Survey and inspection firms fly their own cameras, gas sniffers and scanners along power lines, bridges and flare stacks. They need an electric, long-endurance quadcopter that one person can carry from a van, make ready and launch without tools. Batteries must also change without tools.

The firms keep their payload cradles. A cradle bolts to two M4 threads in the nose, 46 mm apart, and two in the belly, 50 mm apart. The belly pair lies 172 mm behind the nose pair's seating face; the nose pair's axes lie 18 mm above the belly pair's seating face. The payload lead has an 8-pole A-coded M12 plug (IEC 61076-2-101) and needs 12 V, 4 A and Ethernet. The firms' chargers serve 44.4 V lithium packs.

Work goes on in rain and dust, with several flights a day. One failed flight computer must not end a flight. Landings are often on wet concrete.

The maker is a small drone workshop. It can pay for a few small moulds but none for large covers, and two fitters build every aircraft by hand.

| Target | Value |
|---|---|
| Payload | 2.7 kg |
| Hover without payload | 45 min, at 620 W or less |
| Mass ready to fly, without payload | 7.5 kg at most |
| Full thrust over weight, with payload | 1.7 at least |
| Packed for the van | within 750 x 600 x 500 mm |
| Free height under the belly | 200 mm at least |
| Landing with payload | 1 m/s |
| Sealing | IP45 |
| Volume | 100 a year |
| Works cost, with tooling spread over 300 aircraft | 7,000 euros |

# The design

**What the targets mean in newtons and watts**

At the limits the aircraft weighs 7.5 + 2.7 = 10.2 kg, or 100 N. A reserve of 1.7 asks for 170 N, so 43 N a rotor. I size the arms for 55 N each: full thrust and a gust.

**Decisions**

1. **Rotors of 558 mm.** Hover power settles the diameter. At 6.5 kg each rotor lifts 16 N. The ideal power is T^1.5/√(2ρA) = 82 W each, 329 W in all, so 620 W asks for 53% overall efficiency. Rotors of 457 mm need 401 W, or 65%. A moulded blade at about 0.7 and a drive at about 0.8 give only 56%, or 54% once the electronics have taken about 24 W. Even the large rotors need 66% at 7.5 kg, so I aim for 6.5 kg. Seen from above, the nearest blade tips pass 50 mm apart.

2. **Motors hang under the arms.** The antennas can then stand on the pods, up to 100 mm above the arm axis. With propellers on top they would stand in the blades' path. Each motor is a bought 6010 kit driving directly. At 120 rpm/V it gives 9.55/120 = 0.08 N m/A, so 23 A gives 1.8 N m. Full thrust of 47 N takes an estimated 1.2 N m. No gearbox or encoder is needed.

3. **Arms that fold.** Fixed arms measure 780 x 676 mm over the pods alone, too large for the van. Arms that unplug would add four more sets of 44 V contacts for the rain to reach every day. So each arm turns on a 5 mm pin in a slotted 7075 fork. A threaded collar then closes a 6 degree cone over the fork's tips, and 11 mm of travel (5.5 turns) frees it. Front arms fold 115 degrees rearward. Rear ones fold 130 degrees forward on a pin tilted 20 degrees, so they rise over the front ones.

4. **Carbon tubes, 22 x 20 mm.** Where the tube leaves its spigot the lever is 217 mm: 55 N x 0.217 m = 11.9 N m, over 331 mm³, is 36 MPa. The leads pass beside the pin and wrap round a drum of 6.5 mm radius. Of 40 mm slack coiled in the tube, folding takes 24.

5. **An aluminium frame inside thin shells.** Two 2 mm side plates join two milled yokes and a leg bridge, each 24 mm thick. Arms, legs and payload all bolt to these. The shells keep weather out and hold lighter things, such as the sensors and the packs' latch, so I make them of 2 mm sintered nylon. Whether the latch's seat holds 2.3 kg of cells in a hard landing is to be tested. Moulded shells would need several large tools for 100 sets a year, which the works cost rules out. The hull comes in two lengths to suit our powder bed.

6. **Two packs side by side, drawn from the tail.** Each has 12 cells of 6 Ah: 44.4 x 6 = 266 Wh. One large pack would do for energy, but hover with payload at 7.6 kg takes 620 x (10.3/6.47)^1.5 = 1,245 W, or 28 A, and each pack can give 50 A, so either can carry the aircraft alone. The charge to keep back for the way home is still to be worked out. One quarter-turn latch holds both, and a spring plunger locks it. The sockets float 0.8 mm and pointed pins guide the plugs in. On the power board the packs' signal leads have a plug of 2 mm pitch, which fits no other socket there: with the arm bus's 1.25 mm plug, a swap could put 44 V on the motor bus. The radio's and the power button's 44 V leads still have 1.25 mm plugs, so they need another kind too.

7. **Folding blades in PA6-GF30.** Four of each hand go on an aircraft, 400 a year of each, which pays for two small moulds. The neck is a full bar, 5.8 mm thick. Beyond 36 mm radius the blade rises 1 degree, so its centrifugal pull bends it against the thrust. That pull is an estimated 930 N. The 5 mm shoulder screw bears in both hub and strap, in double shear: 930/(2 x 19.6) = 24 MPa.

8. **Fixed legs.** Retracting legs would add drives and cost, and the brief asks only for room below. The 22 mm carbon struts lean 25 degrees to a track of 354 mm. I take 420 N a leg for the landing. Where the strut leaves its socket the lever is 83 mm, so 35 N m over 331 mm³ is 105 MPa. The sockets are milled in 6061, anodised against the carbon. On a slippery floor I estimate 45 MPa under their corners, a sixth of its yield of about 275 MPa; sintered nylon would break at 48. The metal adds about 0.2 kg in all.

9. **Cooling air kept apart from the electronics.** A fan in the lid blows through a closed duct over the vision computer's heat sink and out by two vents. The duct and the battery well have their own drains. Foam seals, squeezed by about a third, close the joints at lid, hatch, arms, legs and battery well.

10. **Two flight controllers**, one above the other. The lower one reads an inertial board held between foam cushions; the upper one has a gyroscope and an accelerometer on its own board, or it couldn't fly alone. Each has its own 5 V converter, since with a shared one a short in either could stop both. Radio and satellite receiver are wired to both. The receiver takes its 5 V from each through a switch that lets none flow back. Each speed controller sits in its pod on a thermal pad, with the motor base as heat sink.

**How each family is made**

- Hulls, lid, covers, battery tray and cases, tees, antenna housings: sintered PA12, no tooling. Play is mostly 0.5 mm a side, glue gaps mostly 0.2 mm.
- Yokes, bridge, leg sockets, hubs: milled 6061, hubs in 7075.
- Forks, lugs, collars, pods, motor bases, bells: turned, then milled.
- Side plates, deck, hatch, grille, hub straps, foam seals: flat, cut by laser.
- Heat sink: sawn from a finned profile.
- Blades and skid caps: the only pieces with moulds of our own.
- Bought: motor kits, 696 bearings, carbon tubes, cells, connectors, radio, receiver, computer, cameras, fan.

**From bare frame to first flight**

1. Screw side plates, yokes, bridge and deck together.
2. Slide the hulls on from both ends; fit the payload bushes.
3. Build each arm on the bench. Its motor closes the pod last, once plugged in.
4. Plug the forks into the yokes; two M4 screws hold each.
5. Fit flight controllers, radio and receiver from above, the power board from below, then the hatch.
6. Lower the battery tray, then the lid, plugging in each one's leads first.
7. Fit legs, propellers, packs and latch.

For service, the power board leaves by the belly hatch, once lid and tray are off and its leads unplugged from above. Changing an arm is workshop work: lid and tray come out first, and for a front arm the flight controllers too.

**Check against the brief**

| Target | Verdict |
|---|---|
| Payload 2.7 kg | Lift is there on paper; to be tested |
| 45 min at 620 W | Missed on paper at 7.6 kg; to be tested at 6.47 kg: 620 W x 0.75 h = 465 Wh of 533 |
| 7.5 kg | Missed on paper: 6.47 kg is the aim, but a sum of the pieces gives about 7.4 kg, and leads and plugs add an estimated 0.2 kg, so 7.6 kg; weigh the first one |
| Thrust 1.7 | 188 N/90 N = 2.1, or 1.9 at the heavier mass; thrust is an estimate, to be tested |
| Packed size | Met with rotors of 558 mm: within about 670 x 530 x 440 mm, legs on; larger ones are to be checked |
| Free height 200 mm | Met: 244 mm under the payload socket |
| Landing 1 m/s | To be tested |
| IP45 | To be tested |
| One failed flight computer | To be tested, with each switched off in turn: each has its own 5 V converter and gyroscope, and the upper one's has no foam |
| Cradle, plug, 44.4 V packs | Met in sizes and voltage; the payload's 4 A and Ethernet are to be tested. The firms must still tell us their chargers' plugs; a charging lead to suit isn't in the model yet |
| No tools for set-up and batteries | Met: collars, latch and packs work by hand |
| Carried by one person | To be tried: 10.3 kg with payload, at the heavier mass |
| Several flights a day | Not shown: wear of collars, hinges and pack sockets needs an endurance test |
| 100 a year | To be tested: only blades and skid caps need moulds, but the two fitters' hours aren't timed yet |
| 7,000 euros | Not costed: pieces, fitters' hours and a 300th of the tooling must be summed before release. Sintered shells, laser-cut plates and bought motor kits serve it |

Weak spots:

- **Mass decides endurance.** The sum of the pieces, 7.4 kg, leaves out the leads. Eight motor leads of 0.63 m at about 16 g/m weigh 80 g, and I estimate 120 g for the other leads and all plugs. At 7.6 kg hover power grows to 620 x (7.6/6.47)^1.5 = 789 W. Then 45 minutes needs 592 Wh, more than is on board. In the sum of the pieces, frame and shells come to little over 1 kg, so they alone can't lose 1.13 kg. Take weight off the arms and leg sockets too, and make the rotors as large as the packed size allows. Beyond 608 mm the circles of front and rear blades would overlap, so that takes longer arms.
- **Legs.** Their loads are estimates, and a break tips the aircraft with its blades turning. Drop-test the first legs.
- **Collars** have no lock sensor, so this need is missed. The pilot checks all four by hand before each flight. One left open lets its arm fold in flight, so each needs a sensor that bars take-off until it is shut. Still to be worked out: how it tells the last half turn, 1 mm of travel, beside leads that carry 23 A, and how its own lead reaches the pod.


The model below has neither the collar sensors nor the lighter build with larger rotors yet, nor the new plugs for radio and button, nor the charging lead, and its release waits for all four steps:

1. Work out the collar sensors and draw them.
2. Bring the weight down and enlarge the rotors, then work out mass, hover power and packed size again.
3. Give the radio's and the button's 44 V leads plugs that fit no other socket on the power board.
4. Ask the firms for their chargers' plugs, and draw a charging lead to suit.

design.py (build123d, millimetres) builds the pieces and their assembly, and ends with product, the parts list, where each made piece names the folder of its shop programs. Its other words: bodies: what moves as one, the first standing still; joins: how the copies of a body hold; joints: a tree, each at 0 in the pose drawn; stops: copies that meet at the end of a range; cables: drawn only; order: each copy with the way it comes from, and how far; show: about six seconds of the product at work; carries: the load of its use; yearly: how many are made in a year; spec: the ratings, loads, sizes and flows of such a product; drives: what moves each axis; tools: tool points with their payload; balances: it walks, flies, swims or balances. Part 1 of 4:

FILE: design.py
"""Industrial long-endurance quadcopter with folding arms and inverted motors. The nose points to -y."""
import math
from functools import cache

from build123d import *


# ---- Layout
FRONT_MOTOR, FRONT_HEADING = (355, -303, 265), -33  # right-hand arms: rotor axis at the arm's height, and its direction
REAR_MOTOR, REAR_HEADING = (305, 303, 301), 49
FRONT_Z, REAR_Z = FRONT_MOTOR[2], REAR_MOTOR[2]
ARM = 309  # from the fork's shoulder to the rotor axis
FRONT_FOLD, REAR_FOLD = 115, 130
REAR_ROLL = 20  # the rear arms rise over the front ones as they fold
ROLLS = (180, 0, REAR_ROLL, 180 - REAR_ROLL)  # of each knuckle about its arm
STATIONS = ("front left", "front right", "rear left", "rear right")
ROTOR_ANGLES = (-36.5, 55.5, 17, -35)
BLADE_ANGLES = (0, 0, 0, 0, 5, 0, -2, 0)
SPINS = (1, -1, -1, 1)  # 1 is anticlockwise from above

# ---- Holes
CLEAR = {2.2: 2.5, 2.5: 2.9, 3: 3.4, 4: 4.5, 5: 5.5}
PITCH = {2.5: 0.45, 3: 0.5, 4: 0.7, 5: 0.8}
PILOT = {2.2: 1.7, 2.9: 2.3}  # for thread-forming screws
INSERT_D, INSERT_L = 4, 6
CLINCH_D = 4.2
DOWEL, DOWEL_HOLE = (2, 6), 2.05  # holds a tube at its angle while the glue sets
SPRING_BITE = 0.2  # curved and wave washers are drawn as rings, so far into what they press on
PRINT_PLAY, PRINT_GLUE = 0.5, 0.2  # room on each side of a sintered piece: free, and bonded

# ---- Hull
HULL_X, HULL_FRONT, HULL_REAR, HULL_BOTTOM, HULL_TOP = 61, -143, 115, 248, 372
WALL = 2
HULL_SEAM, HULL_LAP = -35, 5  # in two lengths to suit the powder bed
FAIRING_HALF, FAIRING_FLARE = 16.7, 35
FOAM_T, FOAM_GAP = 3, 2  # closed-cell seals, free and fitted
FRONT_FAIRING_END, REAR_FAIRING_END = -FOAM_GAP, -6
FORK_SEAL_D = 28
HATCH_T, HATCH_POST, HATCH_MARGIN, HATCH_RIM, LEDGE_TOP = 1, 8, 1.5, 3.5, 252.5
HULL_SCREW_YS, HULL_SCREW_Z = (-55, 95), 288
NOSE_SCREW_X, NOSE_SCREW_Z = 23, 265
BELLY_SCREW_X = 25
MOUNT_BUSH, MOUNT_HEAD = (7, 4.5), (10, 1)  # the payload's cradle bears on four of these, metal to metal
PAYLOAD_Y, PAYLOAD_SOCKET, PAYLOAD_FLANGE, PAYLOAD_NUT = 40, (16, 15), (20, 4), (19, 3)  # socket M12, A-coded, to IEC 61076-2-101
BREATHER_Y, BREATHER_HOLE, MEMBRANE = 100, 6, (12, 0.3)  # the barometers' static port
COMPASS_X, COMPASS_Y, COMPASS = 42, 99, (25, 16, 6)  # in the tail, far from the motor leads
DOWN_SENSOR_X, DOWN_SENSOR_Y = 40, 75
PORT_D, PORT_T, SENSOR_SEAT = 11, 1, 5.5

# ---- Lid
LID_X, LID_FRONT, LID_REAR, LID_BOTTOM, LID_TOP = 63, -150, 117, 370, 408
BROW_Z, BROW_Y = 399.5, -112
LID_SEAT = HULL_TOP + 0.7 * FOAM_T
WINDOW_W, WINDOW_H, WINDOW_T, WINDOW_Z = 121, 25, 2, 385
NOSE_BACK = HULL_FRONT + WALL
COVER_W, COVER_FRONT, COVER_REAR, COVER_T = 92, -101, 52, 2.5
COVER_SCREW = (37, 10)
HOOK_X, HOOK_Y = (26, 36), -83.5
GRILLE_W, GRILLE_L, GRILLE_Y, GRILLE_T = 54, 74, -51, 1
VENT = [(19, 87), (43, 87), (42, 61)]
BUTTON_Y, BUTTON_D, BEACON_Y, BEACON_D = 59, 8, 88, 13
UP_SENSOR_Y, UP_CAMERA_X, UP_RANGE_X = 101, 42, 21
LID_SCREW_YS, LID_SCREW_Z = (-60, 95), 391
DUCT_X, DUCT_FRONT, DUCT_FORK, DUCT_REAR, DUCT_FLOOR, DUCT_WALL = 44, -92, 44, 89, 393.5, 1.2
FAN_Y, FAN_Z, FAN_S, FAN_T, FAN_PITCH, FAN_BORE, FAN_HUB, FAN_LEAD_Y = -57, 396.5, 40, 10, 32, 37.4, 21, -85
SINK_Y, SINK_W, SINK_L, SINK_BASE, SINK_SCREW_X = 0, 64, 50, 3, 28.5
FINS, FIN_PITCH, FIN_T, FIN_H = 9, 5.6, 1.2, 11
COMPUTER, COMPUTER_SCREW = (44, 40, 5.5), (19.6, 15)
CAMERA_PLATE, CAMERA_SCREW_X, STEREO_X, NOSE_RANGE_X = (114, 19, 3), 34, 48, 20

# ---- Frame
FRAME_X, SIDE_T, YOKE_T, DECK_T = 55, 2, 24, 1.5
SIDE_TOP, SIDE_FRONT, SIDE_KNEE, SIDE_REAR = 316.5, -139, -80, 106
DECK_Z = FRONT_Z + YOKE_T / 2
YOKE_SCREW_DZ, FRAME_THREAD, PAYLOAD_THREAD = 7, 7, 9
FRONT_YOKE_YS, REAR_YOKE_YS = (-133, -86), (-14, 40)
SHANK_D, SHANK_BORE, FORK_BORE, SHANK_PLAY = 20, 11, 13, 0.03
FRONT_SHANK, REAR_SHANK = 80, 108
GROMMET_D, GROMMET_BORE, GROMMET_WALL = 12, 7.2, 2
FORK_SCREWS, FORK_HOLES = (7, 19), (CLEAR[4], 4.1)  # from the shank's end; the close hole sets the fork's roll
LEG_Y, LEG_SCREW_DZ, BRIDGE_SCREW_DY = 28, 6, 10.5

# ---- Knuckle: z along the arm, x toward the fold, y along the pin
KNUCKLE_D = 31
PIN_Z, PIN_X, PIN_D, PIN_PLAY, PIN_GRIP, PIN_FLAT = 18, 8.5, 5, 0.02, 21, 10  # a slip fit, between two milled flats
PIN_HEAD, PIN_END, CLIP = (8, 1.5), 1.5, (4, 9, 0.7)  # groove for a ring DIN 6799 4
BUSH_D, BUSH_L = 7, 6
TONGUE, SLOT, SLOT_FLOOR, LEAD_IN, LEAD_IN_ANGLE = 11, 11.15, 11, 0.8, 30
CABLE_WAY, DRUM_R, DRUM_GROOVE, LOOM_D = 8, 6.5, 7.8, 7.4  # the sleeved leads wrap round a drum about the pin as the arm folds
WAY_X = PIN_X - DRUM_R - DRUM_GROOVE / 2
SPRING, NESTED = (10, 5.2, 0.5, 0.75), 3  # two sets of three discs DIN 2093 A 10 press the tongue on one cheek with 900 N
SPRING_SEAT, THRUST_WASHER = (10.2, 4), (10, 5.3, 1)  # with the discs free, half of the washer still lies in the seat
COLLAR_FROM, COLLAR_TO, COLLAR_D, COLLAR_RIM = 24, 62, 33, 34
CONE_END, CONE_D, CONE_ANGLE = 31, 28.8, 6
THREAD_D, THREAD_PITCH, THREAD_FROM, THREAD_TO, RELIEF_D = 27, 2, 32, 45, 24.2
LAND_D, SEAL_Z, SEAL_BORE, SEAL_CORD = 23.7, 54, 21.5, 1.5
COLLAR_FREE = 11  # travel that frees the fork
FLUTES, FLUTE_D, FLUTE_DEPTH, FLUTE_END = 16, 6, 0.7, 54
TUBE_D, TUBE_BORE, TUBE_FROM, SPIGOT_L, GLUE_GAP = 22, 20, 57, 35, 0.1
DOWEL_Z = 75  # under the tube

# ---- Pod and motor: origin where arm and rotor axes cross, x outward
POD_D, POD_TOP, POD_BOTTOM, POD_EDGE = 69, 15, -25, 4.5
POD_BORE, POD_CEILING, POD_BOSS_Z, POD_BOSS_W, POD_PAD_W, POD_PAD_X = 66.6, 11, -13.5, 25.6, 8, 27
TUBE_END, TUBE_PIN_X = -10, -20
TUBE_L = ARM + TUBE_END - TUBE_FROM
MOTOR_SCREW_R, BOOT_END = 22, 62
COAX_X, COAX_D = 22, 5
CAP_D, CAP_TOP, DISC_D, DISC_T = 54, 18.5, 19, 1.5
FOOT_SCREW_ZS, FOOT_SEAT, LAMP_Z, LAMP_D, LAMP_HOLE = (7, -9), 38.5, -1, 7, 6  # the hole passes the lamp's plug
RING_D, RING_BOTTOM = 70, -30
BASE_LIP, BASE_RECESS, BASE_SEAL_D, BASE_SEAL_Z = -21.5, 62, 65, -23.4
BEARING_D, BEARING_W, SHAFT_D, BEARING_ZS = 15, 5, 6, (-31, -47)  # bearing 696
PRELOAD = (14.6, 12, 0.9)  # wave washer under the upper bearing, which slides in its seat
STATOR_D, STATOR_BORE, STACK, STATOR_Z, SLOTS, POLES = 60, 20, 10, -44, 24, 28
MAGNET_D, MAGNET_Z, MAGNET_H = 67, -45, 12
BASE_POCKET_W, BASE_POCKET_ARC, BASE_POCKET_DEPTH, PHASE_R, PHASE_HOLE_D = 14, 32, 3.5, 24, 4
PLUG_RELIEF = (6, 1.5)
BELL_D, BELL_TOP, BELL_BOTTOM = 69, -31, -50
BELL_FLOOR, BELL_BOSS_D, BELL_SEAT, BELL_BORE = -48, 27, -53, 8
BELL_VENTS, BELL_VENT_R, BELL_VENT_D = 6, 23, 15
ESC_D, ESC_SCREW_R, PAD_T, BOARD_T = 60, 26.8, 0.5, 1.6
STUB_ROWS = [(-20, 14, 43, 19), (30, 14, 52, 27), (100, 17, 42, 19)]  # height, inner edge, outer edge, width
NECK_ROWS = [(-16, 26, 44, 18), (19, 26, 50, 24)]
GNSS_X, GNSS_D, GNSS_Z, GNSS_TOP = 38, 41, 19, 46
GNSS_WALL, HELIX = 1.3, (26, 0, 21)

# ---- Propeller
PROP_R, BLADE_PIVOT = 279, 22
HUB_CIRCLE, HUB_PILOT = 20, 11  # four M3 on a 20 circle
HUB_T, HUB_W, HUB_END_R, STRAP_T, ROOT_T, ROOT_D, WASHER_T, WASHER_D = 6, 27, 9, 2, 6, 19, 0.5, 16
SHOULDER, BLADE_THREAD, BLADE_PLAY = (5, 10), 5, 0.2  # the shoulder bears in both hub and strap
BLADE_SPRING, BLADE_RING = (12, 5.3), (18, 12.3)  # a curved washer inside a PTFE ring keeps a folded blade folded
HUB_BOSS = (23, 21)
BLADE_LEAD, BLADE_LAG = 104, 103  # where the blade meets the hub
BLADE_T = ROOT_T - BLADE_PLAY
BLADE_Z = BELL_SEAT - HUB_T - WASHER_T - BLADE_T / 2
STRAP_Z = BELL_SEAT - HUB_T - 2 * WASHER_T - ROOT_T
EDGE_LAND = 0.9  # so that the edges fill
BLADE_NECK, PRECONE = 36, 1  # beyond the neck's radius the blade rises, so that its centrifugal pull bends it against the thrust
BLADE_ROWS = [  # radius, leading edge, trailing edge, pitch angle, thickness, fullness (0 an aerofoil, 1 a bar with round edges)
    (25, 8.9, -8.9, 0, ROOT_T, 1), (28, 8.2, -8.2, 0, ROOT_T, 1), (32, 8.1, -8.2, 0, ROOT_T, 1), (BLADE_NECK, 9, -10, 0, 5.7, 0.9),  # the neck, under the bell
    (46, 12, -16, 8, 5.2, 0.4), (58, 15, -24, 16, 4.4, 0.1), (72, 16.5, -33, 19, 4.1, 0),
    (87, 17, -37, 19, 3.9, 0), (105, 17, -34, 17, 3.6, 0), (128, 17, -30, 14, 3.3, 0), (155, 17, -26, 12, 3, 0), (185, 17, -21.5, 10, 2.7, 0),
    (215, 16.5, -17, 9, 2.4, 0), (243, 15.5, -13, 8, 2, 0), (263, 13.5, -10, 7, 1.7, 0), (274, 10.5, -8, 7, 1.4, 0), (PROP_R, 6, -7, 7, 1.2, 0)]

# ---- Legs
SKID_X, SKID_D, SKID_BORE, SKID_L, LEG_LEAN = 177, 18, 16, 324, 25
FOOT_D, FOOT_L, FOOT_END = 25, 30, 3
STRUT_FROM, STRUT_TO, SOCKET_FROM, SOCKET_TO, SOCKET_D = 11, 246, 196, 287, 29
TEE_D, TEE_L, TEE_NECK_D, TEE_H = 23, 56, 27, 42
PINCH_S, PINCH_X, PINCH_HEAD = 203, -16.5, 6
SOCKET_HEAD = [(220, 27, 27, 13), (248, 34, 40, 8), (281, 34, 40, 8), (SOCKET_TO, 26, 32, 6)]  # height along the leg, depth, width, corner
SOCKET_RIM, SOCKET_SEAT, LEG_POCKET = FRAME_X + SIDE_T + 10, FRAME_X + SIDE_T + 13, (29, 17)  # the leg screws' heads bear in a pocket
STRUT_KEY, STRUT_NOTCH = (3, 3.8, 5), (4.4, 5.5)
STRUT_PIN, STRUT_PIN_S = (4, 6), STRUT_TO - 2.5  # a set screw in the socket reaches into the strut's notch
PAD, PAD_Z, PAD_RIM = (30, 26), FRONT_Z + 1, 3.5  # where a socket bears on the frame

# ---- Batteries
PACK_W, PACK_H, PACK_WALL, PACK_X = 54, 66.4, 1.2, 28.2
PACK_FRONT, PACK_REAR, PACK_CAP_T = -101, 118.7, 2
GASKET_W, GASKET_T, GASKET_GAP = 6, 6, 4  # round each connector, free and fitted
TRAY_X, TRAY_FRONT, TRAY_REAR, TRAY_TOP, TRAY_WALL = 57.2, PACK_FRONT - GASKET_GAP - 2, HULL_REAR - WALL - FOAM_GAP, 386.5, 1.5
MOUTH_X, MOUTH_Z, MOUTH_H, MOUTH_RIM = 55.8, (SIDE_TOP + TRAY_TOP) / 2, 67.6, 2.8
PACK_STOP_X, PACK_STOP_W, GUTTER_H = 23, 4, 8
DRAIN_Y, DRAIN_Z, DRAIN_D, DRAIN_SEAL = PACK_FRONT - 1.5, SIDE_TOP + TRAY_WALL + 2.2, 4, (12, 5)
PACK_Z = SIDE_TOP + TRAY_WALL + PACK_H / 2
CELLS, CELL, CELL_FRONT = 12, (50, 187, 4.7), -71  # 7.6 mm stay free above the stack for it to swell, and 16 ahead for its leads
CELL_PAD, CELL_PAD_X, PACK_VENT_Y = (6, 10), 19, -25.5
HANDLE, HANDLE_BAR, HANDLE_Y = (40, 15), (5, 10), -11  # the room for two fingers, and the bar round it
PLUG, PLUG_SCREW_X, PACK_BOARD, PACK_SCREW = (26, 10, 12), 19.5, (49, 59), (20, 25)
PLUG_FLANGE, FLANGE_SEAT, FLANGE_T, SOCKET_L = (49, 17), -10, 2, 15
SOCKET_FLOAT, SOCKET_POST, SOCKET_WASHER = 0.8, (5.5, 2.3), (9, 3.2, 0.8)  # each socket floats on two posts, under large washers
LATCH_Y, LATCH_Z, LATCH_W, LATCH_T, LATCH_REACH, LATCH_WEB = 119, 305, 20, 10, 27, 5.6
LATCH_PEG_R, LATCH_PEG_D, LATCH_SHOULDER = 9, 5, (4, 6)
LATCH_PIN_R, LATCH_PIN_D, LATCH_PIN_TRAVEL, LATCH_BOSS = 18, 4, 4, (18, 15.5)  # an index plunger locks it, shut and open
PLUNGER, PLUNGER_HEX, PLUNGER_KNOB, PLUNGER_NUT = (8, 15), (10, 5), (18, 17), (13, 4)  # M8 x 1

# ---- Avionics
VOLTS, MOTOR_PEAK, PACK_PEAK = 44.4, 23, 50  # and amperes
POWER_Y, POWER_BOARD, POWER_HOLES, POWER_DROP = -34, (100, 84), (80, 68), 20
POWER_Z = DECK_Z + DECK_T - POWER_DROP - BOARD_T
HATCH_Z = POWER_Z - HATCH_POST
CONTROL_Y, CONTROL_BOARD, CONTROL_HOLES, CONTROL_RISE, CONTROL_GAP = -112, (96, 46), (40, 36), 8, 15
IMU_S, IMU_T, IMU_WINDOW, WEIGHT_T, CUSHION_T, CUSHION_GAP = 22, 1, 14, 2, 6, 5
PAYLOAD_WAY = PAYLOAD_Y - 2  # where the payload's leads pass the deck
RADIO_AT, RADIO, RADIO_HOLES = (-22, 76), (40, 63, 27), (32, 55)
RECEIVER_AT, RECEIVER, RECEIVER_HOLES, SOCKET_X, MODULE_FOOT = (24, 72), (38, 50, 10), (30, 42), 9, 3

# ---- Plugs and wire pads, on their boards
PACK_PLUGS, PACK_SIGNALS = [(-26, -8), (26, -8)], [(-28, 4), (28, 4)]
ARM_PLUGS, BUS_PLUGS = [(-24, -21), (24, -21), (-14, 3), (14, 3)], [(-10, -21), (10, -21), (-6, -8), (6, -8)]
HUB_PLUGS, LID_PLUG, BUTTON_PLUG, RADIO_PLUG = [(-28, -35), (-16, -35)], (16, -35), (28, -35), (-22, 36)
COMPASS_PLUGS, PAYLOAD_PLUG = [(-5.5, -35), (5.5, -35)], (0, -21)
CONTROL_PLUGS = {"radio": (-41, 19), "hub": (-30, 19), "receiver": (30, 19), "computer": (38, -8), "inertial": (26, 0)}
IMU_WIRE_X, IMU_WIRE_YS = 13, (-3, -1, 1, 3)
ESC_POWER, ESC_BUS, ESC_LAMP = (9.1, -9.3), (-9, -15.5), (-9, 15.5)
CELL_LEADS, BALANCE_PLUG, PACK_LEAD_D = [(-11, 24), (0, 24)], (0, -24.5), 3.4
XT60, XT30, VH, PA, GH = (7.2, 16), (5, 11), (3.96, 11), (2, 11), (1.25, 5)  # pitch and height; only the pack signals have PA, so that they fit no other socket

UP = (Align.CENTER, Align.CENTER, Align.MIN)
DOWN = (Align.CENTER, Align.CENTER, Align.MAX)
SIDES = (-1, 1)


# ---- Places and sketches
def sin(angle):
    return math.sin(math.radians(angle))


def cos(angle):
    return math.cos(math.radians(angle))


def tan(angle):
    return math.tan(math.radians(angle))


def facing(point, way):
    """A place whose z points along way."""
    return Location(Plane(point, z_dir=way))


def grid(width, length, x=0, y=0):
    return [(x + i * width / 2, y + j * length / 2) for i in SIDES for j in SIDES]


def circle_of(radius, count, start=0):
    return [(radius * cos(start + 360 * k / count), radius * sin(start + 360 * k / count)) for k in range(count)]


def mirrored(half):
    """The right half of an outline, followed by its left half."""
    return [*half, *[(-x, *rest) for x, *rest in reversed(half)]]


def corners(points):
    """Each corner (x, y) as its points: one if it is sharp, two with a chamfer (x, y, size), three with a radius (x, y, -radius)."""
    result = []
    for before, (x, y, *size), after in zip(points[-1:] + points[:-1], points, points[1:] + points[:1]):
        p = Vector(x, y)
        a, b = (Vector(*before[:2]) - p).normalized(), (Vector(*after[:2]) - p).normalized()
        if not size:
            result.append([p])
        elif size[0] > 0:
            result.append([p + a * size[0], p + b * size[0]])
        else:
            half, r = a.get_angle(b) / 2, -size[0]
            result.append([p + a * r / tan(half), p + (a + b).normalized() * (r / sin(half) - r), p + b * r / tan(half)])
    return result


def outline(points):
    """A flat face through corners."""
    spots, edges = corners(list(points)), []
    for here, following in zip(spots, spots[1:] + spots[:1]):
        if len(here) > 1:
            edges.append(Edge.make_line(*here) if len(here) == 2 else Edge.make_three_point_arc(*here))
        if (following[0] - here[-1]).length > 1e-6:
            edges.append(Edge.make_line(here[-1], following[0]))
    face = Face(Wire(edges))
    return face if face.normal_at().Z > 0 else -face


def lathe_section(points):
    return Plane.XZ * outline(points)


def block(x0, x1, y0, y1, z0, z1, mode=Mode.ADD):
    with Locations(((x0 + x1) / 2, (y0 + y1) / 2, (z0 + z1) / 2)):
        Box(abs(x1 - x0), abs(y1 - y0), abs(z1 - z0), mode=mode)


def boss(places, diameter, height):
    with Locations(*places):
        Cylinder(diameter / 2, height, align=UP)


def bore(places, diameter, depth):
    """Flat-bottomed holes, down the z of each place."""
    with Locations(*places):
        Cylinder(diameter / 2, depth, align=DOWN, mode=Mode.SUBTRACT)


def drill_depth(size, depth):
    return depth + 3 * PITCH[size]


def tapped(places, size, depth):
    """Blind threads, with the core drill running on to its point."""
    core, deep = (size - PITCH[size]) / 2, drill_depth(size, depth)
    hole = Solid.revolve(lathe_section([(0, 0), (size / 2, 0), (size / 2, -depth), (core, -depth), (core, -deep), (0, -deep - core / tan(59))]), 360, Axis.Z)
    with Locations(*places):
        add(hole, mode=Mode.SUBTRACT)


def arm_root(motor, heading, side):
    heading = heading if side > 0 else 180 - heading
    return Location((side * motor[0], motor[1], motor[2]), (0, 0, heading)) * Pos(-ARM, 0, 0)


def on_arm(root, along, across=0):
    """Plan position of a point on an arm."""
    p = (root * Pos(along, across, 0)).position
    return p.X, p.Y


AXIAL = Location(Plane((0, 0, 0), x_dir=(0, 1, 0), z_dir=(1, 0, 0)))
ROOTS = [arm_root(motor, heading, side) for motor, heading in ((FRONT_MOTOR, FRONT_HEADING), (REAR_MOTOR, REAR_HEADING)) for side in SIDES]
SHANKS = (FRONT_SHANK, FRONT_SHANK, REAR_SHANK, REAR_SHANK)
KNUCKLES = [root * Rot(roll, 0, 0) * AXIAL for root, roll in zip(ROOTS, ROLLS)]
PODS = [root * Pos(ARM, 0, 0) for root in ROOTS]
ROTORS = [Location(pod.position, (0, 0, angle)) for pod, angle in zip(PODS, ROTOR_ANGLES)]
PIVOTS = [ROTORS[k // 2] * Rot(0, 0, 180 * k) * Pos(BLADE_PIVOT, 0, BLADE_Z) * Rot(0, 0, angle) for k, angle in enumerate(BLADE_ANGLES)]
FLANKS = [Rot(0, 0, 180), Rot(0, 0, 0)]
LEG_AXIS = Pos(SKID_X, 0, FOOT_D / 2) * Rot(0, -LEG_LEAN, 0)
LEG_SIDES = [Pos(0, LEG_Y, 0) * flank for flank in FLANKS]
LEGS = [side * LEG_AXIS for side in LEG_SIDES]
PACKS = [Location(Plane((side * PACK_X, PACK_FRONT, PACK_Z), x_dir=(1, 0, 0), z_dir=(0, 1, 0))) for side in SIDES]
FORK_SCREW_SPOTS = [[on_arm(root, s - shank) for s in FORK_SCREWS] for root, shank in zip(ROOTS, SHANKS)]
FRONT_YOKE_SCREWS = [(y, FRONT_Z + k * YOKE_SCREW_DZ) for y in FRONT_YOKE_YS for k in SIDES]
REAR_YOKE_SCREWS = [(y, REAR_Z + k * YOKE_SCREW_DZ) for y in REAR_YOKE_YS for k in SIDES]
BRIDGE_SCREWS = [(LEG_Y + k * BRIDGE_SCREW_DY, FRONT_Z) for k in SIDES]
LEG_SCREWS = [(LEG_Y, FRONT_Z + k * LEG_SCREW_DZ) for k in SIDES]
HULL_SCREWS = [(y, HULL_SCREW_Z) for y in HULL_SCREW_YS]
LID_SCREWS = [(y, LID_SCREW_Z) for y in LID_SCREW_YS]
MOTOR_SCREWS = circle_of(MOTOR_SCREW_R, 4, 45)
ESC_SCREWS = circle_of(ESC_SCREW_R, 2, 45)
PHASES = circle_of(PHASE_R, 4, -90)[:3]
HUB_SCREWS = circle_of(HUB_CIRCLE / 2, 4, 45)
POWER_POSTS = grid(*POWER_HOLES, y=POWER_Y)
CONTROL_POSTS = grid(*CONTROL_HOLES, y=CONTROL_Y)
MODULE_SCREWS = [*grid(*RADIO_HOLES, *RADIO_AT), *grid(*RECEIVER_HOLES, *RECEIVER_AT)]
BELLY_SCREWS = [(side * BELLY_SCREW_X, LEG_Y) for side in SIDES]
COVER_POSTS = [(side * COVER_SCREW[0], COVER_SCREW[1]) for side in SIDES]
SINK_SCREWS = [(side * SINK_SCREW_X, SINK_Y) for side in SIDES]
FAN_SCREWS = grid(FAN_PITCH, FAN_PITCH, y=FAN_Y)
NOSE_SEATS = [facing((side * NOSE_SCREW_X, HULL_FRONT, NOSE_SCREW_Z), (0, -1, 0)) for side in SIDES]
PAYLOAD_PORT = Pos(0, PAYLOAD_Y, HULL_BOTTOM) * Rot(180, 0, 0)
LATCH = Location(Plane((0, LATCH_Y, LATCH_Z), x_dir=(1, 0, 0), z_dir=(0, 1, 0)))
LATCH_PIN = LATCH * Pos(0, LATCH_PIN_R, LATCH_BOSS[1])
DRAINS = [(DRAIN_Y, DRAIN_Z)]
TRAY_END = Location(Plane((0, TRAY_REAR, MOUTH_Z), x_dir=(1, 0, 0), z_dir=(0, 1, 0)))
DOWN_PORTS = [facing((x, DOWN_SENSOR_Y, HULL_BOTTOM), (0, 0, -1)) for x in (-DOWN_SENSOR_X, DOWN_SENSOR_X, 0)]
UP_PORTS = [Pos(side * x, UP_SENSOR_Y, LID_TOP) for x in (UP_CAMERA_X, UP_RANGE_X) for side in SIDES]


def on_flanks(x, spots):
    """Places on both sides of the fuselage, facing outward."""
    return [facing((side * x, y, z), (side, 0, 0)) for side in SIDES for y, z in spots]


def at_height(z, spots):
    return [Pos(x, y, z) for x, y in spots]


def from_below(z, spots):
    return [Pos(x, y, z) * Rot(180, 0, 0) for x, y in spots]


def in_nose(x, y):
    return Location(Plane((x, y, WINDOW_Z), x_dir=(1, 0, 0), z_dir=(0, -1, 0)))


CAMERA_SCREWS = [in_nose(side * CAMERA_SCREW_X, NOSE_BACK - 5) for side in SIDES]


# ---- Fuselage shells
def fairing(front, inset=0):
    """The right-hand root fairing, or with an inset the room inside it."""
    root, end = (ROOTS[1], FRONT_FAIRING_END) if front else (ROOTS[3], REAR_FAIRING_END)
    half, inner, end = FAIRING_HALF - inset, HULL_X - 12, end - 1.5 * inset
    nose, tail = on_arm(root, end, -half), on_arm(root, end, half)
    if front:
        first = [(inner, HULL_FRONT + 0.3 + inset), (72, HULL_FRONT - 0.7 + inset), nose]
        second = [tail, (73 - inset, -91 - inset / 2), (HULL_X - 2 - inset, -44)]
    else:
        first = [(inner, -22 + 2 * inset), (82 - inset, 20 + inset / 2), nose]
        second = [tail, (72, 65 - inset), (inner, 61 - inset)]
    with BuildPart() as part:
        with BuildSketch(Plane.XY.offset(root.position.Z)):
            with BuildLine():
                ThreePointArc(*first)
                Line(nose, tail)
                ThreePointArc(*second)
                Polyline(second[-1], (inner - 10, second[-1][1]), (inner - 10, first[0][1]), first[0])
            make_face()
        extrude(amount=half, both=True)
        fillet(part.edges().filter_by(GeomType.CIRCLE), (5 if front else 8) - inset)
        taper = [(0, end + 1), (half + 0.3 - tan(FAIRING_FLARE), end + 1), (half + 0.3 + 150 * tan(FAIRING_FLARE), end - 150), (0, end - 150)]
        add(root * AXIAL * Solid.revolve(lathe_section(taper), 360, Axis.Z), mode=Mode.INTERSECT)
    return part.part


def hull_box(inset, top):
    with BuildPart() as part:
        x = HULL_X - inset
        block(-x, x, HULL_FRONT + inset, HULL_REAR - inset, HULL_BOTTOM + inset, top)
        fillet(part.edges().filter_by(Axis.Z) + part.edges().group_by(Axis.Z)[0], 3 - inset)
    return part.part


def rounded(width, length, radius):
    return outline(mirrored([(width / 2, -length / 2, -radius), (width / 2, length / 2, -radius)]))


def pad_plan(grow):
    return rounded(PAD[0] + 2 * grow, PAD[1] + 2 * grow, 2 + grow)


def hatch_plan(grow):
    """The opening by which the power board leaves."""
    return rounded(*[size + 2 * (HATCH_MARGIN + grow) for size in POWER_BOARD], 3 + grow)


def sensor_seats(ports):
    """Each has a recess for its glass, a hole for the lens and a flat back for the module."""
    boss([port * Pos(0, 0, -SENSOR_SEAT) for port in ports], PORT_D + 4, SENSOR_SEAT - 1)
    bore(ports, PORT_D + 2 * PRINT_GLUE, PORT_T)
    bore(ports, 8.4, SENSOR_SEAT)


@cache
def hull_shell():
    with BuildPart() as hull:
        add(hull_box(0, HULL_TOP))
        for front in (True, False):
            add([fairing(front), fairing(front).mirror(Plane.YZ)])
        add(hull_box(WALL, HULL_TOP + 1), mode=Mode.SUBTRACT)
        for front in (True, False):
            add([fairing(front, WALL), fairing(front, WALL).mirror(Plane.YZ)], mode=Mode.SUBTRACT)
        boss([root * AXIAL * Pos(0, 0, REAR_FAIRING_END - 1) for root in ROOTS[2:]], FORK_SEAL_D, 1 - REAR_FAIRING_END - FOAM_GAP)
        bore([root * AXIAL for root in ROOTS], SHANK_D + 1.6, 12)
        boss(on_flanks(FRAME_X + SIDE_T + 0.1, HULL_SCREWS), 9, WALL + 1)
        bore(on_flanks(HULL_X, HULL_SCREWS), CLEAR[3], 5)
        belly = Pos(0, POWER_Y, HULL_BOTTOM)  # ledge for the hatch
        extrude(belly * Pos(0, 0, 1) * hatch_plan(HATCH_RIM + PRINT_PLAY + 1.5), LEDGE_TOP - HULL_BOTTOM - 1)
        extrude(belly * hatch_plan(HATCH_RIM + PRINT_PLAY), HATCH_Z + FOAM_GAP - HULL_BOTTOM, mode=Mode.SUBTRACT)
        extrude(belly * hatch_plan(0), LEDGE_TOP - HULL_BOTTOM, mode=Mode.SUBTRACT)
    return hull.part


def make_front_hull():
    with BuildPart() as hull:
        add(hull_shell())
        block(-150, 150, HULL_SEAM, 200, 0, 500, Mode.SUBTRACT)
        lap = WALL / 2 - 0.15
        block(lap - HULL_X, HULL_X - lap, HULL_SEAM - HULL_LAP - 0.2, 0, HULL_BOTTOM + lap, 500, Mode.SUBTRACT)
        chin = LID_BOTTOM - PRINT_PLAY
        for half, drop in ((HULL_X - 3, 5), (41, 9)):
            with BuildSketch(Plane.YZ):
                Polygon((HULL_FRONT + 1, chin), (LID_FRONT + 1.5, chin), (LID_FRONT + 1.5, chin - 1), (HULL_FRONT + 1, chin - drop - 1), align=None)
            extrude(amount=half, both=True)
        bore(NOSE_SEATS, MOUNT_BUSH[0] + 2 * PRINT_GLUE, WALL)
        bore(on_flanks(HULL_X, DRAINS), DRAIN_SEAL[1], WALL)  # drains of the battery well
    return hull.part


def make_rear_hull():
    with BuildPart() as hull:
        add(hull_shell())
        block(-150, 150, -200, HULL_SEAM - HULL_LAP, 0, 500, Mode.SUBTRACT)
        lap = WALL / 2 + 0.15
        with BuildSketch(Plane.XZ.offset(-HULL_SEAM - 0.1)):
            Rectangle(300, 1000)
            add(outline([(lap - HULL_X, 450), (lap - HULL_X, HULL_BOTTOM + lap, -1.9), (HULL_X - lap, HULL_BOTTOM + lap, -1.9), (HULL_X - lap, 450)]), mode=Mode.SUBTRACT)
        extrude(amount=20, mode=Mode.SUBTRACT)
        block(-MOUTH_X, MOUTH_X, 100, 130, MOUTH_Z - MOUTH_H / 2, 500, Mode.SUBTRACT)  # battery mouth
        extrude(Plane.YZ * Pos(LEG_Y, PAD_Z) * pad_plan(PRINT_PLAY), HULL_X, both=True, mode=Mode.SUBTRACT)  # the leg sockets' pads
        boss(at_height(HULL_BOTTOM + 1, BELLY_SCREWS), 11, FRONT_Z - YOKE_T / 2 - HULL_BOTTOM - 1)
        bore(from_below(HULL_BOTTOM, BELLY_SCREWS), MOUNT_BUSH[0] + 2 * PRINT_GLUE, 6)
        bore([PAYLOAD_PORT], PAYLOAD_SOCKET[0] + 2 * PRINT_GLUE, WALL)
        bore(from_below(HULL_BOTTOM, [(0, BREATHER_Y)]), BREATHER_HOLE, WALL)
        sensor_seats(DOWN_PORTS)
        near, far = LATCH_W / 2 + 0.5, LATCH_REACH + 1  # seat of the latch
        extrude(LATCH * outline([(near, -near, -6), (near, far, -6), (-far, far, -22), (-far, -near, -6)]), HULL_REAR - 1 - LATCH_Y)
        bore(each([LATCH], at_height(0, circle_of(LATCH_PIN_R, 4, 90)[:2])), LATCH_PIN_D + PRINT_PLAY, LATCH_PIN_TRAVEL)
        boss([LATCH * Pos(0, 0, -10)], 9, 10)
        bore([LATCH], INSERT_D, INSERT_L + 2.5)
        with BuildSketch(Plane(LATCH)):
            SlotArc(Edge.make_circle(LATCH_PEG_R, start_angle=92, end_angle=178), LATCH_PEG_D + 0.6)
        extrude(amount=-3, mode=Mode.SUBTRACT)
    return hull.part


def make_hatch():
    with BuildPart() as hatch:
        extrude(hatch_plan(HATCH_RIM), HATCH_T)
        bore(at_height(HATCH_T, grid(*POWER_HOLES)), CLEAR[3], HATCH_T)
    return hatch.part


def make_hatch_seal():
    with BuildPart() as seal:
        extrude(hatch_plan(HATCH_RIM) - hatch_plan(0), FOAM_T)
    return seal.part


def make_fork_seal():
    return sleeve(FORK_SEAL_D, SHANK_D, FOAM_T)


def lid_body(inset, bottom):
    front, rear, top, brow = LID_FRONT + inset, LID_REAR - inset, LID_TOP - inset, BROW_Z - inset
    with BuildPart() as part:
        with BuildSketch(Plane.YZ):
            with BuildLine():
                Polyline((front, brow), (front, bottom), (rear, bottom), (rear, LID_TOP - 12))
                RadiusArc((rear, LID_TOP - 12), (LID_REAR - 12, top), inset - 12)
                Line((LID_REAR - 12, top), (BROW_Y, top))
                TangentArc((BROW_Y, top), (front, brow), tangent=(-1, 0))
            make_face()
        extrude(amount=LID_X - inset, both=True)
        flanks = part.edges().filter_by(lambda e: abs(e.center().X) > 1 and e.center().Z > bottom + 1 and e.center().Y > front + 1)
        fillet(flanks, 4 - inset)
    return part.part


def duct_plan(grow):
    x, mid, fork, rear = DUCT_X + grow, 17 - grow, DUCT_FORK + grow, DUCT_REAR + grow
    return outline(mirrored([(x, DUCT_FRONT - grow, -4), (x, rear, -1), (mid, rear, -1), (mid, fork, -3)]))


def window_outline(grow=0):
    w, h = WINDOW_W / 2 + grow, WINDOW_H / 2 + grow
    return outline(mirrored([(w, -h, -1), (w, h, -2.5)]))


def make_lid():
    with BuildPart() as lid:
        add(lid_body(0, LID_BOTTOM))
        with BuildPart(mode=Mode.SUBTRACT):
            add(lid_body(WALL, LID_SEAT + WALL))
            block(-70, 70, -200, NOSE_BACK, 0, 500, Mode.SUBTRACT)
        block(WALL - HULL_X, HULL_X - WALL, NOSE_BACK, HULL_REAR - WALL, 0, LID_SEAT + WALL + 1, Mode.SUBTRACT)
        block(-HULL_X - PRINT_PLAY, HULL_X + PRINT_PLAY, HULL_FRONT - PRINT_PLAY, HULL_REAR + PRINT_PLAY, 0, LID_SEAT, Mode.SUBTRACT)  # rebate for hull and gasket
        block(-HULL_X - 1, HULL_X + 1, HULL_REAR - WALL, HULL_REAR + 1, LID_SEAT, MOUTH_Z + MOUTH_H / 2 + MOUTH_RIM + 1)  # face for the tray's seal
        lintel, face = MOUTH_Z + MOUTH_H / 2, HULL_REAR - WALL  # battery mouth, with a lead-in for that seal
        extrude(Plane.YZ * outline([(face, 0), (130, 0), (130, lintel), (face + 1, lintel), (face, lintel + 1)]), MOUTH_X, both=True, mode=Mode.SUBTRACT)
        # Sensor window, and the lens openings behind it
        extrude(in_nose(0, LID_FRONT) * window_outline(0.4), -WINDOW_T, mode=Mode.SUBTRACT)
        for x0, x1 in ((-57, -CAMERA_SCREW_X - 5), (5 - CAMERA_SCREW_X, CAMERA_SCREW_X - 5), (CAMERA_SCREW_X + 5, 57)):
            block(x0, x1, LID_FRONT, NOSE_BACK, WINDOW_Z - 8.5, WINDOW_Z + 8.5, Mode.SUBTRACT)
        bore([seat * Pos(0, 0, 3) for seat in CAMERA_SCREWS], 5.4, 3)
        bore(CAMERA_SCREWS, CLEAR[2.5], 6)
        # Cooling duct with its drains, shut off from the electronics
        extrude(Pos(0, 0, DUCT_FLOOR - DUCT_WALL) * duct_plan(DUCT_WALL), LID_TOP - 1 - DUCT_FLOOR + DUCT_WALL)
        drains = [(y, DUCT_FLOOR + 2.2) for y in (DUCT_FRONT + 8, DUCT_REAR - 8)]
        boss(on_flanks(DUCT_X - 1, drains), 6.4, LID_X - DUCT_X)
        extrude(Pos(0, 0, DUCT_FLOOR) * duct_plan(0), LID_TOP - WALL - DUCT_FLOOR, mode=Mode.SUBTRACT)
        bore(on_flanks(LID_X, drains), 4, LID_X - DUCT_X + 2)
        for y, width, length in ((FAN_Y, FAN_S, FAN_S), (SINK_Y, SINK_W, SINK_L)):  # the skin closes round the fan, so that no air circles back
            with Locations((0, y, LID_TOP)):
                Box(width + 2 * PRINT_PLAY, length + 2 * PRINT_PLAY, WALL, align=DOWN, mode=Mode.SUBTRACT)
        baffle = SINK_Y - SINK_L / 2 - PRINT_PLAY
        for side in SIDES:  # baffles lead the air through the fins; slots take the cover's hooks
            block(side * (FINS - 1) * FIN_PITCH / 2, side * (DUCT_X + 0.5), baffle - DUCT_WALL, baffle, DUCT_FLOOR, LID_TOP - 1)
            block(side * (HOOK_X[0] - PRINT_PLAY), side * (HOOK_X[1] + PRINT_PLAY), HOOK_Y - PRINT_PLAY, HOOK_Y + 6, LID_TOP - WALL, LID_TOP, Mode.SUBTRACT)
        boss(at_height(FAN_Z - 8, FAN_SCREWS), 6.5, 8)
        bore(at_height(FAN_Z, FAN_SCREWS), PILOT[2.9], 6.8)
        boss(at_height(DUCT_FLOOR - 6.5, SINK_SCREWS), 7, 6.5)
        bore(at_height(DUCT_FLOOR, SINK_SCREWS), PILOT[2.9], 6.5)
        w, l = COMPUTER[0] / 2 + 1, COMPUTER[1] / 2 + 1
        block(-w, w, SINK_Y - l, SINK_Y + l, DUCT_FLOOR - 3, DUCT_FLOOR, Mode.SUBTRACT)
        bore([Pos(0, FAN_LEAD_Y, DUCT_FLOOR)], 3, 3)  # fan lead, potted
        boss(at_height(DUCT_FLOOR, COVER_POSTS), 8.5, LID_TOP - DUCT_FLOOR)
        bore(at_height(LID_TOP, COVER_POSTS), INSERT_D, INSERT_L + 2)
        # Vents, button, beacon and upward sensors
        for side in SIDES:
            extrude(Pos(0, 0, LID_TOP) * outline([(side * x, y, -1) for x, y in VENT]), -WALL - 1, mode=Mode.SUBTRACT)
        bore([Pos(0, BUTTON_Y, LID_TOP)], BUTTON_D + 2 * PRINT_GLUE, WALL + 1)
        bore([Pos(0, BEACON_Y, LID_TOP)], BEACON_D + 2 * PRINT_GLUE, WALL + 1)
        sensor_seats(UP_PORTS)
        boss(on_flanks(TRAY_X + 0.3, LID_SCREWS), 8, LID_X - TRAY_X - 1)
        bore(on_flanks(LID_X, LID_SCREWS), CLEAR[3], LID_X - TRAY_X)
    return lid.part


def make_top_cover():
    with BuildPart() as cover:
        extrude(outline(mirrored([(COVER_W / 2, COVER_FRONT, -7), (COVER_W / 2, COVER_REAR, -7)])), COVER_T)
        chamfer(cover.edges().group_by(Axis.Z)[-1], 1.2)
        with BuildSketch(Plane.XY.offset(COVER_T)):
            with Locations((0, GRILLE_Y)):
                RectangleRounded(GRILLE_W + 2, GRILLE_L + 2, 3)
        extrude(amount=-GRILLE_T - 0.3, mode=Mode.SUBTRACT)
        block(-23, 23, FAN_Y - 22, FAN_Y + 22, 0, COVER_T, Mode.SUBTRACT)
        for side in SIDES:  # two hooks reach under the lid's skin
            x0, x1 = (side * x for x in HOOK_X)
            block(x0, x1, HOOK_Y, HOOK_Y + 2, -WALL - 1.9, 0)
            block(x0, x1, HOOK_Y - 3, HOOK_Y, -WALL - 1.9, -WALL - 0.4)
        screws = at_height(COVER_T, COVER_POSTS)
        bore(screws, CLEAR[3], COVER_T)
        bore(screws, 6.4, 1)
    return cover.part


def grille_slots():
    """(x, y, length) of the slots, which form a cross round the fan's hub."""
    rows = [(0, 9.5, 8), (3.6, 9.5, 9), (7.2, 0, 33), (10.8, 12, 15), (14.4, 15.5, 13), (18, 17.5, 9)]
    return sorted({(i * x + 0.0, FAN_Y - GRILLE_Y + j * y, length) for y, x, length in rows for i in SIDES for j in SIDES})

def make_grille():
    with BuildPart() as grille:
        with BuildSketch():
            RectangleRounded(GRILLE_W, GRILLE_L, 2)
            for x, y, length in grille_slots():
                with Locations((x, y)):
                    SlotOverall(length, 2.2, mode=Mode.SUBTRACT)
        extrude(amount=GRILLE_T)
    return grille.part


def make_window():
    with BuildPart() as window:
        extrude(window_outline(), WINDOW_T)
    return window.part


def make_lid_gasket():
    """Its ends press on the tray's seal."""
    outer, inner, end, lip = HULL_X + 0.4, HULL_X - WALL, HULL_REAR + 0.4, TRAY_REAR + FOAM_T - 0.6
    with BuildPart() as gasket:
        extrude(outline(mirrored([(outer, HULL_FRONT - 0.4, -3), (outer, end, -3), (MOUTH_X, end), (MOUTH_X, lip), (inner, lip), (inner, NOSE_BACK, -1)])), FOAM_T)
    return gasket.part


CAMERA_THREADS = [Pos(side * CAMERA_SCREW_X, 0, CAMERA_PLATE[2]) for side in SIDES]


def make_camera_plate(threads=True):
    width, height, thickness = CAMERA_PLATE
    with BuildPart() as plate:
        with BuildSketch():
            RectangleRounded(width, height, 2)
            Circle(6.2, mode=Mode.SUBTRACT)
            with Locations((-STEREO_X, 0), (STEREO_X, 0), (NOSE_RANGE_X, 0)):
                Circle(4.2, mode=Mode.SUBTRACT)
        extrude(amount=thickness)
        if threads:
            bore(CAMERA_THREADS, 2.5, thickness)
    return plate.part


def sink_section():
    points = [(-SINK_W / 2, SINK_BASE), (-SINK_W / 2, 0), (SINK_W / 2, 0), (SINK_W / 2, SINK_BASE)]
    for k in range(FINS):
        x, top = ((FINS - 1) / 2 - k) * FIN_PITCH, SINK_BASE + FIN_H
        points += [(x + FIN_T / 2, SINK_BASE), (x + FIN_T / 2, top), (x - FIN_T / 2, top), (x - FIN_T / 2, SINK_BASE)]
    return points


COMPUTER_SCREWS = [(side * COMPUTER_SCREW[0], side * COMPUTER_SCREW[1]) for side in SIDES]


def make_heat_sink():
    with BuildPart() as sink:
        extrude(Plane.XZ * outline(sink_section()), SINK_L / 2, both=True)
        bore(at_height(SINK_BASE, [(side * SINK_SCREW_X, 0) for side in SIDES]), CLEAR[3], SINK_BASE)
        bore(at_height(SINK_BASE, COMPUTER_SCREWS), 2.5, SINK_BASE)
    return sink.part


# ---- Frame
def front_yoke_plan():
    root, end, half = ROOTS[1], -FRONT_SHANK - GROMMET_WALL, YOKE_T / 2
    tail, waist = on_arm(root, end, half), on_arm(root, end, -half)
    face = outline(mirrored([(FRAME_X, NOSE_BACK, -2), (FRAME_X, tail[1], -2), (*tail, -2), (*waist, -4.5)]))
    bar, lug = NOSE_BACK + 2.5, NOSE_BACK + 14
    window = outline(mirrored([
        (NOSE_SCREW_X - 4, bar, -4.5), (NOSE_SCREW_X - 4, lug, -3), (NOSE_SCREW_X + 4, lug, -3), (NOSE_SCREW_X + 4, bar, -4.5), (FRAME_X - 11, bar, -4.5),
        (*on_arm(root, -54, -half), -4.5), (*on_arm(root, end + 8, -half), -4.5)]))
    return face, window


def rear_yoke_plan():
    root, end, half = ROOTS[3], -REAR_SHANK - GROMMET_WALL, YOKE_T / 2
    nose, waist, back = on_arm(root, end, -half), on_arm(root, end, half), REAR_YOKE_YS[1] + 4.5
    return outline(mirrored([(*waist, -4.5), (*nose, -2), (FRAME_X, nose[1], -2), (FRAME_X, back, -2), (FRAME_X - 11, back, -2),
                             (*on_arm(root, -75, half), -4.5), (*on_arm(root, end + 6, half), -4.5)]))


def bridge_plan():
    half = [(BELLY_SCREW_X - 5, 1.5, -4.5), (BELLY_SCREW_X - 2.5, 4.5, -2), (FRAME_X - 11, 4.5, -4.5), (FRAME_X - 11, 15, -2), (FRAME_X, 15, -2)]
    return outline(mirrored([(x, LEG_Y - y, r) for x, y, r in half] + [(x, LEG_Y + y, r) for x, y, r in reversed(half)]))


def fork_sockets(arms):
    for k in arms:
        floor = ROOTS[k] * AXIAL * Pos(0, 0, -SHANKS[k])
        bore([floor * Rot(180, 0, 0)], SHANK_D, 70)
        bore([floor], GROMMET_D, 2 * GROMMET_WALL)  # cable way
        for place, diameter in zip(at_height(ROOTS[k].position.Z + YOKE_T / 2, FORK_SCREW_SPOTS[k]), FORK_HOLES):
            bore([place], diameter, YOKE_T / 2)


NOSE_THREADS = [seat * Pos(0, 0, -WALL) for seat in NOSE_SEATS]


def make_front_yoke():
    face, window = front_yoke_plan()
    with BuildPart() as yoke:
        extrude(Pos(0, 0, FRONT_Z) * (face - window), YOKE_T / 2, both=True)
        fork_sockets((0, 1))
        tapped(on_flanks(FRAME_X, FRONT_YOKE_SCREWS), 3, FRAME_THREAD)
        tapped(NOSE_THREADS, 4, PAYLOAD_THREAD)  # payload mount, two M4
    return yoke.part


def make_rear_yoke():
    with BuildPart() as yoke:
        extrude(Pos(0, 0, REAR_Z) * rear_yoke_plan(), YOKE_T / 2, both=True)
        fork_sockets((2, 3))
        tapped(on_flanks(FRAME_X, REAR_YOKE_SCREWS), 3, FRAME_THREAD)
    return yoke.part


BRIDGE_THREADS = [(on_flanks(FRAME_X, BRIDGE_SCREWS), 3, FRAME_THREAD), (on_flanks(FRAME_X, LEG_SCREWS), 5, 11.5), (at_height(DECK_Z, BELLY_SCREWS), 3, 6),
                  (from_below(FRONT_Z - YOKE_T / 2, BELLY_SCREWS), 4, 8.5)]  # the last are the payload mount, two M4


def make_leg_bridge():
    with BuildPart() as bridge:
        extrude(Pos(0, 0, FRONT_Z) * bridge_plan(), YOKE_T / 2, both=True)
        for threads in BRIDGE_THREADS:
            tapped(*threads)
    return bridge.part


def make_side_plate():
    """Drawn flat: x runs aft, y up."""
    low = FRONT_Z - YOKE_T / 2
    with BuildPart() as plate:
        with BuildSketch():
            add(outline([(SIDE_FRONT, low, -3), (50, low, -10), (SIDE_REAR, HULL_SCREW_Z - 11, -4), (SIDE_REAR, SIDE_TOP, -3),
                         (SIDE_KNEE, SIDE_TOP, -10), (SIDE_FRONT, DECK_Z + 4, -4)]))
            for root, heading in ((ROOTS[1], FRONT_HEADING), (ROOTS[3], REAR_HEADING)):  # the forks pass at a slant
                y = root.position.Y - (root.position.X - FRAME_X - SIDE_T / 2) * tan(heading)
                with Locations((y, root.position.Z)):
                    SlotOverall((SHANK_D + 1) / cos(heading) + SIDE_T * abs(tan(heading)), SHANK_D + 1, mode=Mode.SUBTRACT)
            for window in ([(-78, low + 8), (6, low + 8), (6, 283), (-40, 283), (-50, 275), (-78, 275)],
                           [(-88, 293), (-24, 293), (-24, 309), (-68, 309)], [(50, 262), (86, 277), (86, 309), (50, 309)]):
                add(outline([(x, y, -3) for x, y in window]), mode=Mode.SUBTRACT)
            with Locations(*FRONT_YOKE_SCREWS, *REAR_YOKE_SCREWS, *BRIDGE_SCREWS, *HULL_SCREWS):
                Circle(CLEAR[3] / 2, mode=Mode.SUBTRACT)
            with Locations(*LEG_SCREWS):
                Circle(CLEAR[5] / 2, mode=Mode.SUBTRACT)
        extrude(amount=SIDE_T)
    return plate.part


CLINCH_SPOTS = POWER_POSTS + CONTROL_POSTS + MODULE_SCREWS


def make_deck(drilled=True):
    with BuildPart() as deck:
        with BuildSketch():
            add(outline(mirrored([(26, -137, -3), (52, -110, -3), (52, -80, -3), (45, -73, -3), (45, 110, -3)])))
            for half in ([(33, -80), (33, -60), (37, -55), (37, -13), (33, -8), (33, 18)], [(14, -124), (14, -88)]):
                add(outline(mirrored([(x, y, -3) for x, y in half])), mode=Mode.SUBTRACT)
            for (x, y), (w, l) in ((RADIO_AT, RADIO_HOLES), (RECEIVER_AT, RECEIVER_HOLES)):
                with Locations((x, y)):
                    RectangleRounded(w - 8, l - 8, 4, mode=Mode.SUBTRACT)
            for spots, diameter in ((BELLY_SCREWS, CLEAR[3]), (FORK_SCREW_SPOTS[0] + FORK_SCREW_SPOTS[1], CLEAR[4]), ([(0, PAYLOAD_WAY)], GROMMET_D)):
                with Locations(*spots):
                    Circle(diameter / 2, mode=Mode.SUBTRACT)
        extrude(amount=DECK_T)
        if drilled:
            bore(at_height(DECK_T, CLINCH_SPOTS), CLINCH_D, DECK_T)
    return deck.part


# ---- Knuckle
def cone_radius(z):
    return CONE_D / 2 - (z - COLLAR_FROM) * tan(CONE_ANGLE)


def fork_profile(shank):
    r, step = (SHANK_D - SHANK_PLAY) / 2, COLLAR_FROM - 0.8
    return [(SHANK_BORE / 2, -shank, 0.5), (r, -shank, 0.8), (r, 0), (KNUCKLE_D / 2, 0, 0.8), (KNUCKLE_D / 2, step, 0.4), (cone_radius(step), step),
            (cone_radius(CONE_END), CONE_END, 0.5), (FORK_BORE / 2, CONE_END), (FORK_BORE / 2, 27 - shank),
            (SHANK_BORE / 2, 27 - shank - (FORK_BORE - SHANK_BORE) / 2 / tan(59))]


def slot_floor(fold):
    """The floor of the fork's slot in x and z: square where the open arm stops, slanted where the folded one does."""
    reach = KNUCKLE_D / 2 - PIN_X
    x, z = PIN_X + reach * cos(fold), PIN_Z - reach * sin(fold)
    knee = x + (SLOT_FLOOR - z) * tan(fold)
    return [(-KNUCKLE_D / 2 - 1, SLOT_FLOOR), (knee, SLOT_FLOOR), (KNUCKLE_D / 2 + 1, SLOT_FLOOR + (KNUCKLE_D / 2 + 1 - knee) / tan(fold))]


def fork_screw_places(shank, roll):
    """One pair of threads serves the left arm, the other the right."""
    return [facing((SHANK_D / 2 * sin(roll), side * SHANK_D / 2 * cos(roll), s - shank), (sin(roll), side * cos(roll), 0)) for side in SIDES for s in FORK_SCREWS]


def fork(shank, fold, roll):
    floor = slot_floor(fold)
    with BuildPart() as part:
        revolve(lathe_section(fork_profile(shank)), Axis.Z)
        extrude(Plane.XZ.offset(TONGUE / 2) * outline([*floor, (floor[-1][0], 40), (floor[0][0], 40)]), -SLOT, mode=Mode.SUBTRACT)
        cheek, ramp = SLOT - TONGUE / 2, LEAD_IN / tan(LEAD_IN_ANGLE)  # the lead-in presses the thrust washer down
        extrude(Plane.YZ * outline([(cheek, CONE_END - ramp), (cheek + LEAD_IN, CONE_END), (cheek, CONE_END)]), KNUCKLE_D, both=True, mode=Mode.SUBTRACT)
        for side in SIDES:  # flats for the pin's head and its ring
            with BuildSketch(Plane.XZ.offset(side * PIN_GRIP / 2)):
                with Locations((PIN_X + PIN_FLAT / 2, PIN_Z)):
                    SlotCenterToCenter(PIN_FLAT, PIN_FLAT)
            extrude(amount=side * PIN_FLAT, mode=Mode.SUBTRACT)
        bore([facing((PIN_X, KNUCKLE_D / 2, PIN_Z), (0, 1, 0))], PIN_D, KNUCKLE_D)
        bore(fork_screw_places(shank, roll), 4, SHANK_D / 2 - 3)
    return part.part


def make_front_fork():
    return fork(FRONT_SHANK, FRONT_FOLD, 0)


def make_rear_fork():
    return fork(REAR_SHANK, REAR_FOLD, REAR_ROLL)


LUG_END, LUG_BORE, LUG_BORE_FROM = TUBE_FROM + SPIGOT_L, 17, 38
LUG_PROFILE = [
    (0, SLOT_FLOOR), (KNUCKLE_D / 2, SLOT_FLOOR), (KNUCKLE_D / 2, COLLAR_FROM - 0.8, 0.4), (RELIEF_D / 2, COLLAR_FROM - 0.8),
    (RELIEF_D / 2, THREAD_FROM), (THREAD_D / 2, THREAD_FROM), (THREAD_D / 2, THREAD_TO, (THREAD_D - LAND_D) / 2), (LAND_D / 2, THREAD_TO), (LAND_D / 2, SEAL_Z - 1),
    (SEAL_BORE / 2, SEAL_Z - 1), (SEAL_BORE / 2, SEAL_Z + 1), (LAND_D / 2, SEAL_Z + 1), (LAND_D / 2, TUBE_FROM, 0.4), (TUBE_BORE / 2 - GLUE_GAP, TUBE_FROM),
    (TUBE_BORE / 2 - GLUE_GAP, LUG_END, 0.5), (LUG_BORE / 2, LUG_END, 0.4), (LUG_BORE / 2, LUG_BORE_FROM),
    (0, LUG_BORE_FROM - LUG_BORE / 2 / tan(59))]
NOSE_R = PIN_Z - SLOT_FLOOR - 0.3
DOWEL_SEATS = [facing((-TUBE_BORE / 2 * sin(roll), -TUBE_BORE / 2 * cos(roll), DOWEL_Z), (-sin(roll), -cos(roll), 0)) for roll in ROLLS]  # one for each arm


def lug_nose():
    """What is cut from the tongue's corner, so that it can swing."""
    z, edge = PIN_Z - NOSE_R, KNUCKLE_D / 2 + 1
    return [(PIN_X - 3, SLOT_FLOOR - 1), (PIN_X - 3, SLOT_FLOOR), (PIN_X - 1.5, z), (PIN_X + NOSE_R, z, -NOSE_R), (PIN_X + NOSE_R, PIN_Z + 0.5),
            (edge, PIN_Z + 7), (edge, SLOT_FLOOR - 1)]


def drum_groove():
    """The cable way's flare round the pin."""
    radius = PIN_X - WAY_X
    with BuildPart() as groove:
        with BuildLine(Plane.XZ) as path:
            CenterArc((PIN_X, PIN_Z), radius, 180, 90)
            Line((PIN_X, PIN_Z - radius), (KNUCKLE_D / 2, PIN_Z - radius))
        with BuildSketch(Plane.XY.offset(PIN_Z)):
            with Locations((WAY_X, 0)):
                Circle(DRUM_GROOVE / 2)
        sweep(path=path.line)
    return groove.part


def make_lug():
    with BuildPart() as lug:
        revolve(lathe_section(LUG_PROFILE), Axis.Z)
        for side in SIDES:
            block(-20, 20, side * TONGUE / 2, side * 20, 0, THREAD_FROM, Mode.SUBTRACT)
        extrude(Plane.XZ * outline(lug_nose()), TONGUE, both=True, mode=Mode.SUBTRACT)
        bore([Pos(WAY_X, 0, LUG_BORE_FROM)], CABLE_WAY, LUG_BORE_FROM)
        add(drum_groove(), mode=Mode.SUBTRACT)
        bore(DOWEL_SEATS, DOWEL_HOLE, 3)
        bore([facing((PIN_X, TONGUE, PIN_Z), (0, 1, 0))], BUSH_D, 2 * TONGUE)
        bore([facing((PIN_X, TONGUE / 2, PIN_Z), (0, 1, 0))], *SPRING_SEAT)
    return lug.part


COLLAR_RELIEF, THREAD_CORE = THREAD_TO + 4.15, THREAD_D / 2 - 0.541 * THREAD_PITCH
COLLAR_PROFILE = [
    (cone_radius(COLLAR_FROM), COLLAR_FROM, 0.3), (COLLAR_D / 2, COLLAR_FROM, 0.5), (COLLAR_D / 2, FLUTE_END + 1), (COLLAR_RIM / 2, FLUTE_END + 1.5),
    (COLLAR_RIM / 2, COLLAR_TO - 3), (COLLAR_RIM / 2 - 3, COLLAR_TO), (TUBE_D / 2 + 0.3, COLLAR_TO), (TUBE_D / 2 + 0.3, COLLAR_TO - 2), (LAND_D / 2 + 0.1, COLLAR_TO - 2),
    (LAND_D / 2 + 0.1, COLLAR_RELIEF + 1), (THREAD_CORE, COLLAR_RELIEF), (THREAD_D / 2 + 0.2, COLLAR_RELIEF), (THREAD_D / 2 + 0.2, THREAD_TO), (THREAD_D / 2, THREAD_TO),
    (THREAD_D / 2, THREAD_FROM + 0.5), (cone_radius(THREAD_FROM + 0.5), THREAD_FROM + 0.5)]
